Biology and food-testing laboratories ask us for a tube for media, reagents and samples that daylight spoils. We need a reusable screw-cap culture tube, kept in racks and opened many times a day.

1. We expect to sell 200,000 a year.
2. It holds 30 ml below the neck.
3. It drops into the racks that customers own, which have round holes from 25.5 to 26.5 mm at 30 mm pitch. It need not stand by itself.
4. Closed, it is no longer than 115 mm. The cap is no wider than 29 mm, so that a full rack can be closed. Empty, with its cap, it weighs 30 g at most.
5. A tool 14 mm across passes the mouth. The inside has no sharp corner that holds residue, and it drains when stood mouth down.
6. The closed tube passes no more than 10% of light between 290 and 450 nm, yet the liquid level can be read from outside.
7. It doesn't leak in any position once closed by hand at about 1.1 N m, and it survives 1.6 N m. A wet, gloved hand opens it with no more than 1 N m, and the cap is free within two turns.
8. It takes repeated steam at 121 °C for 30 minutes with the cap on but venting, and storage at -20 °C.
9. It withstands detergent, 70% ethanol and dilute bleach. Only inert surfaces touch the contents.
10. It is not meant for pressure or for the centrifuge.

We make laboratory ware. We have plastics and rubber moulding, machining, die cutting, sheet-metal work, hot-glass working, kilns, coating and printing, with the usual suppliers of resin, tubing, sheet and stock closures.

**Design reasoning**

**A body that suits the rack and the steam**

The rack settles the diameter. The smallest hole is 25.5 mm, so I make the body 25 mm. The contents must stay visible through years of steam, brushes and bleach. Polycarbonate is clear, but repeated steaming weakens it. Polypropylene takes the steam, but it is cloudy and a brush scratches it. I choose borosilicate 3.3 glass.

At 200,000 a year I start from clear drawn tubing and work it in flames on a glass lathe. The body keeps the tubing's surface and diameter, and only the ends are formed. In return the process wants an even wall, generous radii and no close fits, because worked glass scatters by 1 to 2%.

The wall is 1.2 mm. At 2 mm the straight body alone would gain 55 mm² × 72 mm × 2.23 g/cm³ = 8.8 g, and a 25 g product would become 34 g, over the limit. With 1.2 mm the bore is 22.6 mm, or 401 mm². The 72 mm of straight bore holds 28.9 ml and the bottom 2.4 ml, so 31.3 ml lies below the shoulder and about 33 ml below the neck. The glass is 100.5 mm long.

The bottom is two tangent arcs, 16 mm in the middle and 9 mm into the wall, 9.9 mm deep outside. A full hemisphere would hold 0.4 ml less in the same length. A flat bottom would let the tube stand, which nobody asks for, and would put a tight corner where residue collects. The shoulder is a cone at 40° to the axis, blended at both ends, so the tube drains mouth down.

For the light I can buy amber tubing or stain clear tubing. I stain it outside and fire the stain in, so the colouring never touches the sample. The tube is annealed first. A black cap covers the mouth.

**Neck and thread**

The mouth is 16.4 mm and the neck 19.6 mm across, so the glass there is 1.6 mm thick. A neck 4 mm smaller with the same wall would have a 12.4 mm bore and stop the 14 mm tool. One 2 mm larger would push the cap out to about 28.4 mm, leaving 1.6 mm between caps in a rack instead of 3.6 mm.

I take the thread from GPI 22-410: one start, right hand, 3.18 mm pitch, 1.5 turns. It is coarse and round, which suits tooled glass. Both pieces are drawn at a shared 21.9 mm. The glass is made to 21.7 mm and the cap to 22.1 mm, which leaves 0.2 mm of play all round. Glass 2% oversize would bind, so the tooled thread is gauged at 21.9 mm. My skirt ends 11.7 mm below the rim, so I place the shoulder 13.4 mm down, 1.5 mm higher than the standard finish. A stock 22-410 cap with a long skirt may therefore not fit.

**What seals, and what stops the cap**

A moulded plug pressed into the bore would save a piece. But 2% scatter on 16.4 mm is 0.33 mm either way, too much for a stiff plastic cone to follow. I seal on the end of the rim instead, with a soft liner in the cap. The rim is a ring from 16.4 to 19.6 mm with 0.5 mm rounded edges.

The liner is a 2 mm disc of silicone, about 65 Shore A, with a 0.1 mm PTFE face toward the glass. The silicone is the spring and the PTFE is what the sample sees. The closed rim sinks in 0.4 mm, a fifth of the thickness. A 1 mm liner would have to give 40% for the same travel.

The squeezed liner is also the stop. If the skirt stopped on the shoulder instead, 2% scatter on 13.4 mm would take 0.27 mm of the 0.4 mm squeeze. As drawn, the skirt stays 1.6 mm clear of the shoulder.

With a thread friction angle of 14°, a helix of 2.8° and 0.1 friction at the liner, 1.1 N m gives 1,100 / (10.4 × tan 16.8° + 0.1 × 9) = about 270 N along the axis. At 1.6 N m it is about 400 N. The helix is far below the friction angle, so the liner can't push the cap open.

Half a turn back raises the cap 1.59 mm. Less the 0.4 mm squeeze, that lifts the liner 1.2 mm off the rim, and steam passes along the thread's play.

**A cap that leaves its mould**

The cap is medical polypropylene, which takes 121 °C and the cleaning agents. It is injection moulded in a multi-cavity tool, through a pin gate in the middle of the roof. The gate's pip falls on the smooth 19 mm flat, away from the liner's seat. The core unscrews, so the thread isn't stripped over it.

That decides how the liner is held. A wide recess or a snap bead would trap the core, so the pocket is 19.7 mm across, within the thread's crests. The 20 mm liner sits 0.3 mm tight in it without glue. The pocket is only 1.5 mm deep. The closed rim rests 1.6 mm from the ceiling, so the 19.6 mm glass stays out of the 19.7 mm pocket. A 30° funnel leads the liner in and lets the thread fade out.

While the core turns, something must hold the cap. Thirty notches, 0.5 mm deep, sit under the lip for a toothed ring, which then pushes the cap off. A 2 mm band brings the lip out to 26.2 mm, which leaves up to 0.6 mm of plastic outside the notches, and 0.2 mm at the rounded edge. The plain skirt would leave 0.2 mm before any rounding.

The skirt is about 1.6 mm thick between the ribs and the roof 2 mm. At 400 N the skirt's thinnest ring, 116 mm², carries 3.4 MPa of direct pull. Bending adds more. I estimate 16 MPa in the skirt and 28 MPa locally in the pocket's corner, which is close to yield for polypropylene. Before release that corner's stress must be worked out in detail, and its 0.3 mm radius or the roof enlarged if it is too high.

Closing at 1.1 N m means 83 N at the cap's edge. On a smooth wet cap with friction of 0.3, finger and thumb would each have to press with 139 N. So I put 60 ribs up the skirt, 0.5 mm high, and carry them over the top edge. Over the ribs the cap is 26.4 mm across, and it is 15.6 mm high.

**Liner stock and assembly**

The liners are punched from laminate sheet in one stroke on a steel-rule die. A moulded disc would still need the PTFE bonded on. No finished part is bought.

Assembly runs in this order:
- Wash the annealed, stained tube, pass its whole length through a 25.3 mm ring gauge, and inspect its rim and thread. A tube that sticks in the ring is scrapped.
- Lay the cap mouth up and press the liner past the thread into its pocket, PTFE outward.
- Hold the tube in soft jaws and screw the lined cap on with a torque-limited chuck.
- Test samples for leaks and opening torque, then pack with dividers.

**Check against the ten needs**

1. 200,000 a year: not shown yet. The time per tube on the glass lathe, and so the number of lathes, must be worked out before release. Tooling cost is not costed.
2. 30 ml: met, about 33 ml below the neck.
3. Racks: met by gauging. A nominal body has 0.25 mm all round in the smallest hole, but glass 2% oversize is 25.5 mm and would have none. So every body must pass a 25.3 mm ring, which leaves at least (25.5 - 25.3) / 2 = 0.1 mm all round.
4. Envelope: met, at 104.4 mm closed (limit 115), 26.4 mm across the cap (limit 29) and 25 g (limit 30).
5. Mouth and cleaning: met. The bore is 16.4 mm for a 14 mm tool, the smallest radius below the rim is 2.7 mm, and the shoulder drains.
6. Light: to be tested. It depends on the depth of the stain, as does reading the level.
7. Closure: the cap is free after 1.5 turns of the two allowed, met. Leak-tightness, survival at 1.6 N m and opening torque are to be tested. So is the wear of liner and thread from many openings a day, which no sum here covers. The same friction gives 0.8 N m to open, which I expect to fall to 0.55 N m as the liner relaxes, but 1.2 N m just after closing at 1.6 N m, over the limit. I ask the buyer whether the 1 N m must hold after 1.6 N m too; if so, this need is missed and the thread needs a steeper helix, still to be worked out, and is no longer that of 22-410.
8. Steam and cold: missed in the cold until the body has a fill line. For steam, the vent position is there. Repeated steaming is to be tested, and so is storage at -20 °C, where polypropylene turns brittle and freezing contents may crack the glass. A cracked tube can cut a hand, so the body must get a fired-on fill line for freezing, at a height that the cold tests show to be safe, and it may allow less than 30 ml. The model that follows has neither this line nor a steeper thread; the line holds up release, and so does the thread if the buyer wants it.
9. Chemicals and contact: met by choice of material. In the closed tube only glass and PTFE face the contents.
10. No pressure or centrifuge: the tube is not rated for either.

Some weak spots remain. The rim clears the funnel by 0.28 mm when centred, but by only 0.1 mm when the cap sits to one side, and at 1.6 N m a liner that gives in proportion would let the rim sink 0.18 mm further and use up nearly all of that. A neck 2% oversize would then touch the funnel and might not seal. So the neck needs a ring gauge of its own, its size still to be worked out, or the funnel needs more room. A chipped rim leaks. If the cap is tightened while hot, the vacuum can pull on the liner with 0.1 N/mm² × 211 mm² = 21 N. The pocket presses on its edge with only about 20 N by my estimate, and friction turns just a part of that into hold. The cap must be tightened only when cool, and the box says so in print. If it is tightened hot all the same, the liner may stay behind on the glass. That stays open until I have worked out a pocket that holds it more firmly.

design.py (build123d, millimetres) builds the pieces and their assembly, and ends with product, the parts list, where each made piece names the folder of its shop programs. Its other words: bodies: what moves as one, the first standing still; joins: how the copies of a body hold; joints: a tree, each at 0 in the pose drawn; holds_by: the pair that keeps a setting, or hand, or load; stops: copies that meet at the end of a range; order: each copy with the way it comes from, and how far; show: about six seconds of the product at work; stands: false if it is held, hung or bolted down; comes_out: pulls right out; tube: a soft hose that may be pinched shut; yearly: how many are made in a year; spec: the ratings, loads, sizes and flows of such a product; lead: screwed in along its way.

FILE: design.py
"""Amber glass culture tube, 30 ml, with a lined screw cap."""
from math import asin, cos, radians, sin, tan

from build123d import *


# Tube: clear borosilicate, with an amber stain fired onto its outside
BODY_D = 25
TUBE_L = 100.5  # to the rim
WALL = 1.2
DOME_R = 16  # middle of the bottom
KNUCKLE_R = 9  # from the dome into the wall
SHOULDER_Z = 85.3  # where the shoulder's cone meets the body
SHOULDER_ANGLE = 40
SHOULDER_R = 9
NECK_BLEND_R = 1.5

# Neck with the thread of GPI 22-410, one start, right hand; 1.5 shorter to the shoulder than that finish.
# THREAD_D lies midway between the neck's 21.7 and the cap's 22.1; a slack cap vents through that play
THREAD_D = 21.9
NECK_D = 19.6
PITCH = 3.18
TURNS = 1.5
THREAD_DROP = 3  # from the rim to the first crest
RUN_OUT_ANGLE = 45  # above and below the thread
ROOT_R = 1.3
CREST_R = 0.5
MOUTH_D = 16.4
RIM_R = 0.5

# Liner: a disc of laminated sheet, silicone of 65 Shore A with a PTFE face toward the glass
LINER_D = 20
LINER_T = 2  # with its face
FACE_T = 0.1
SQUEEZE = 0.4  # the rim sinks in so far with the cap tight

# Cap
CAP_D = 26.4  # over the ribs, at the mouth
CAP_H = 15.6
DRAFT = 1
BAND_D = 26.2
BAND_H = 2
LIP_R = 0.4
BEVEL_H = 1.8
BEVEL_ANGLE = 27
BEVEL_R = 1.2
RIBS = 60
RIB_H = 0.5
RIB_TOP_H = 0.3
RIB_ANGLE = 25  # of each flank
RIB_CREST_R = 0.25
FLAT_D = 19  # where the ribs end on top
ROOF = 2
POCKET_D = 19.7  # grips the liner; within the thread's crests, so that the mould's core unscrews
POCKET_H = 1.5
POCKET_R = 0.3
FUNNEL_ANGLE = 30  # leads the liner from the thread into the pocket
FUNNEL_R = 2
SKIRT_BORE = 22.3
LEAD_IN = 0.6

# Ratchet notches under the cap's lip, by which the mould holds it while the core unscrews
NOTCHES = 30
NOTCH_D = 25  # over their outer ends
NOTCH_L = 2
NOTCH_H = 0.5
NOTCH_DRAFT = 5  # of the steep flank


def slope(angle):
    return tan(radians(angle))


LAND = ((NECK_D + MOUTH_D) / 4, TUBE_L)  # (r, z) of the middle of the rim's sealing face
THREAD_TOP = TUBE_L - THREAD_DROP
THREAD_FOOT = THREAD_TOP - TURNS * PITCH
ROOF_Z = CAP_H - RIB_TOP_H  # heights in the cap count from its mouth
CEILING_Z = ROOF_Z - ROOF
POCKET_Z = CEILING_Z - POCKET_H
FUNNEL_Z = POCKET_Z - (THREAD_D - POCKET_D) / 2 / slope(FUNNEL_ANGLE)
LINER_Z = CEILING_Z - LINER_T
CAP_Z = TUBE_L - SQUEEZE - LINER_Z  # the tight cap's mouth, on the tube
SEAL_ANGLE = round(360 * SQUEEZE / PITCH)  # the liner leaves the rim
FREE_ANGLE = 360 * TURNS  # the cap leaves the thread
OFF_ANGLE = 360 * round(CAP_H / PITCH)  # the free cap has risen clear of the neck


def thread(male, top, foot):
    return {"male": male, "d": THREAD_D, "pitch": PITCH, "from": [0, 0, top], "to": [0, 0, foot]}


NECK_THREAD = thread(True, THREAD_TOP, THREAD_FOOT)
# Above the turns that bear on the neck, the cap's ridge runs on for one more and fades into the pocket's wall
CAP_THREAD = {**thread(False, THREAD_TOP - CAP_Z, THREAD_FOOT - CAP_Z), "run_out_to": [0, 0, POCKET_Z]}


def bottom_arcs(inset):
    """Five points (r, z) on the bottom's two tangent arcs, inset from the outside."""
    offset = BODY_D / 2 - KNUCKLE_R
    meet = asin(offset / (DOME_R - KNUCKLE_R))
    depth = DOME_R - (DOME_R - KNUCKLE_R) * cos(meet)
    dome, knuckle, side = DOME_R - inset, KNUCKLE_R - inset, radians(90)
    return [
        *[(dome * sin(a), DOME_R - dome * cos(a)) for a in (0, meet / 2, meet)],
        *[(offset + knuckle * sin(a), depth - knuckle * cos(a)) for a in ((meet + side) / 2, side)],
    ]


def neck_corners():
    """Corners (r, z, radius) from the shoulder up to the rim: outside, inside."""
    body, neck, crest, mouth = BODY_D / 2, NECK_D / 2, THREAD_D / 2, MOUTH_D / 2
    flank = (crest - neck) * slope(RUN_OUT_ANGLE)
    inner_z = SHOULDER_Z - WALL * slope(SHOULDER_ANGLE / 2)
    outside = [
        (body, SHOULDER_Z, SHOULDER_R),
        (neck, SHOULDER_Z + (body - neck) / slope(SHOULDER_ANGLE), NECK_BLEND_R),
        (neck, THREAD_FOOT - flank, ROOT_R),
        (crest, THREAD_FOOT, CREST_R),
        (crest, THREAD_TOP, CREST_R),
        (neck, THREAD_TOP + flank, ROOT_R),
        (neck, TUBE_L, RIM_R),
    ]
    inside = [
        (body - WALL, inner_z, SHOULDER_R - WALL),
        (mouth, inner_z + (body - WALL - mouth) / slope(SHOULDER_ANGLE), NECK_BLEND_R + WALL),
        (mouth, TUBE_L, RIM_R),
    ]
    return outside, inside


def make_tube():
    with BuildPart() as tube:
        with BuildSketch(Plane.XZ):
            with BuildLine():
                for inset, corners in zip((0, WALL), neck_corners()):
                    bottom = bottom_arcs(inset)
                    ThreePointArc(bottom[:3])
                    ThreePointArc(bottom[2:])
                    FilletPolyline(bottom[-1], *[c[:2] for c in corners], LAND, radius=[c[2] for c in corners])
                Line((0, 0), (0, WALL))
            make_face()
        revolve(axis=Axis.Z)
    return tube.part


def cap_outline(inset, foot_z, top_z, end_r):
    """Skirt, bevel and top of the cap as points (r, z), inset from the ribs' crests."""
    knee_z = CAP_H - BEVEL_H
    foot_r, knee_r = (CAP_D / 2 - inset - z * slope(DRAFT) for z in (foot_z, knee_z))
    top_r = knee_r - (top_z - knee_z) * slope(BEVEL_ANGLE)
    return [(foot_r, foot_z), (knee_r, knee_z), (top_r, top_z), (end_r, top_z)]


def grip_rib():
    """One rib: up the skirt, over the bevel and in across the top."""
    depth = RIB_H + RIB_TOP_H / 2  # its root lies in the wall
    apex = RIB_CREST_R * (1 / sin(radians(RIB_ANGLE)) - 1)
    half = (depth + apex) * slope(RIB_ANGLE)
    with BuildPart() as rib:
        with BuildLine(Plane.XZ) as crest:
            FilletPolyline(cap_outline(0, LIP_R, CAP_H, FLAT_D / 2)[::-1], radius=BEVEL_R)
        with BuildSketch(Plane.YZ.offset(FLAT_D / 2)) as section:
            Polygon((-half, CAP_H - depth), (half, CAP_H - depth), (0, CAP_H + apex), align=None)
            fillet(section.vertices().sort_by(Axis.Y)[-1], RIB_CREST_R)
        sweep(path=crest.wire())
    return rib.part


def lip_notch():
    """The room of one notch: a ramp and a steep flank, open to the bore."""
    with BuildPart() as notch:
        with BuildSketch(Plane.YZ.offset(NOTCH_D / 2)):
            Polygon((-NOTCH_L / 2, 0), (NOTCH_L / 2, 0), (NOTCH_L / 2 - NOTCH_H * slope(NOTCH_DRAFT), NOTCH_H), align=None)
        extrude(amount=(THREAD_D - NOTCH_D) / 2)
    return notch.part


def make_cap():
    rib, notch = grip_rib(), lip_notch()
    with BuildPart() as cap:
        # shell
        with BuildSketch(Plane.XZ):
            with BuildLine():
                outline = cap_outline(RIB_H, 0, ROOF_Z, 0)
                FilletPolyline(outline, radius=BEVEL_R - RIB_TOP_H)
                Polyline(outline[-1], (0, 0), outline[0])
            make_face()
        revolve(axis=Axis.Z)
        # band at the mouth
        with BuildSketch(Plane.XZ) as band:
            Polygon((0, 0), (BAND_D / 2, 0), (BAND_D / 2 - BAND_H * slope(DRAFT), BAND_H), (0, BAND_H), align=None)
            fillet(band.vertices().sort_by(Axis.X)[-1], LIP_R)
        revolve(axis=Axis.Z)
        # grip
        with PolarLocations(0, RIBS):
            add(rib)
        # lead-in, plain mouth, GPI 22-410 thread, funnel and liner pocket
        with BuildSketch(Plane.XZ):
            with BuildLine():
                bore = [
                    (THREAD_D / 2, THREAD_FOOT - CAP_Z),
                    (THREAD_D / 2, FUNNEL_Z),
                    (POCKET_D / 2, POCKET_Z),
                    (POCKET_D / 2, CEILING_Z),
                    (0, CEILING_Z),
                ]
                FilletPolyline(bore, radius=[FUNNEL_R, POCKET_R, POCKET_R])
                Polyline(bore[-1], (0, 0), (SKIRT_BORE / 2 + LEAD_IN, 0), (SKIRT_BORE / 2, LEAD_IN), bore[0])
            make_face()
        revolve(axis=Axis.Z, mode=Mode.SUBTRACT)
        # ratchet under the lip
        with PolarLocations(0, NOTCHES):
            add(notch, mode=Mode.SUBTRACT)
    return cap.part


def make_liner():
    """At its free size: the pocket squeezes its edge and the rim its face."""
    with BuildPart() as liner:
        with BuildSketch():
            Circle(LINER_D / 2)
        extrude(amount=LINER_T)
    return liner.part


if __name__ == "__main__":
    assembly = Compound(children=[
        Location((0, 0, 0)) * make_tube(),  # Tube-1
        Location((0, 0, CAP_Z)) * make_cap(),  # Cap-1
        Location((0, 0, CAP_Z + LINER_Z)) * make_liner(),  # Liner-1
    ])

# Handling: torques in N mm, weights (empty) in N
CLOSING = 1100
CLOSING_MOST = 1600
OPENING = 550
RUNNING = 20
POURING = 12
WEIGHT = 0.24
CAP_WEIGHT = 0.03
VENT_ANGLE = 180
RACK_LIFT = 80
GRIP_Z = 70
SEAL = ["Liner-1", "Tube-1"]
BY_BODY = {"grip": "Tube-1", "at": [BODY_D / 2, 0, GRIP_Z], "by": ["weight"], "source": "worked"}
BY_CAP = {"grip": "Cap-1", "at": [CAP_D / 2, 0, CAP_Z + CAP_H / 2], "hold": "Tube-1", "source": "worked"}
TWIST = {**BY_CAP, "joint": "cap", "by": [SEAL, ["Cap-1", "Tube-1"]],
         "source": "closing: packaging guide for 22 mm caps; opening: half of it; running: estimated; angles: worked"}
BREAK_LOOSE = [[0, 0], [2, OPENING], [SEAL_ANGLE, RUNNING]]

product = {
    "name": "Amber glass screw-cap culture tube, 30 ml",
    "yearly": 200000,
    "pieces": {
        "Tube": {"folder": "tube", "material": "borosilicate glass 3.3", "finish": "#a83c12 amber glass", "threads": [NECK_THREAD]},
        "Cap": {"folder": "cap", "material": "PP medical", "finish": "black plastic", "threads": [CAP_THREAD]},
        # the liner's sheet is PTFE-faced silicone
        "Liner": {"folder": "liner", "material": "silicone", "finish": "white plastic"},
    },
    "bodies": {"tube": ["Tube-1"], "cap": ["Cap-1", "Liner-1"]},
    "joins": [["Liner-1", "Cap-1", "press"]],
    "joints": [{"name": "cap", "type": "screw", "on": "tube", "moves": "cap", "at": [0, 0, TUBE_L], "axis": [0, 0, 1],
                "pitch": PITCH, "range": [0, OFF_ANGLE], "comes_out": True, "holds_by": SEAL}],
    "stops": [{"joint": "cap", "at": 0, "between": SEAL}],
    "order": [
        {"put": ["Tube-1"]},
        {"group": "lined cap", "steps": [{"put": ["Cap-1"]}, {"put": ["Liner-1"], "from": [0, 0, -1], "travel": CAP_H}]},
        {"put": ["@lined cap"], "from": [0, 0, 1], "travel": CAP_H, "lead": PITCH, "at": [0, 0, TUBE_L]},
    ],
    "show": [
        {"move": {"cap": FREE_ANGLE}, "seconds": 1.5},
        {"move": {"cap": OFF_ANGLE}, "seconds": 1.5},
        {"move": {"cap": FREE_ANGLE}, "seconds": 1.5},
        {"move": {"cap": 0}, "seconds": 1.5},
    ],
    "stands": False,
    "spec": {
        "size": [CAP_D, CAP_D, CAP_Z + CAP_H],
        "grams": 25,
        "wetted": ["Tube-1", "Liner-1"],
        "meets": ["water", "ethanol", "bleach", "autoclave"],
        "range_c": [-20, 121],
        "mates": [],
        "loads": [{"joint": "cap", "newton_metres": CLOSING_MOST / 1000}],
        "flows": [{"of": "water", "bar": 0, "in": [0, 0, SHOULDER_Z], "out": [CAP_D, 0, TUBE_L],
                   "open": {"cap": OFF_ANGLE}, "shut": {"cap": 0}}],
        "acts": [
            {"act": "lift", "mate": "rack for 25 mm tubes", **BY_BODY, "curve": [[0, 0], [1, WEIGHT], [RACK_LIFT, WEIGHT]]},
            {"act": "screw cap open", **TWIST, "from": 0, "to": FREE_ANGLE, "curve": [*BREAK_LOOSE, [FREE_ANGLE, RUNNING]]},
            {"act": "lift cap off", "mate": "22 mm screw neck", **BY_CAP, "by": ["weight"], "curve": [[0, 0], [1, CAP_WEIGHT], [CAP_H, CAP_WEIGHT]]},
            {"act": "pour", "mate": "beaker 100 ml", **BY_BODY, "curve": [[0, 0], [70, POURING], [110, POURING / 2]]},
            {"act": "screw cap close", **TWIST, "from": FREE_ANGLE, "to": 0, "curve": [[FREE_ANGLE, RUNNING], [SEAL_ANGLE, RUNNING], [0, CLOSING]]},
            {"act": "set down", "mate": "rack for 25 mm tubes", **BY_BODY, "curve": [[RACK_LIFT, -WEIGHT], [1, -WEIGHT], [0, 0]]},
            {"act": "slacken screw cap for steam", **TWIST, "from": 0, "to": VENT_ANGLE, "curve": [*BREAK_LOOSE, [VENT_ANGLE, RUNNING]]},
        ],
    },
}
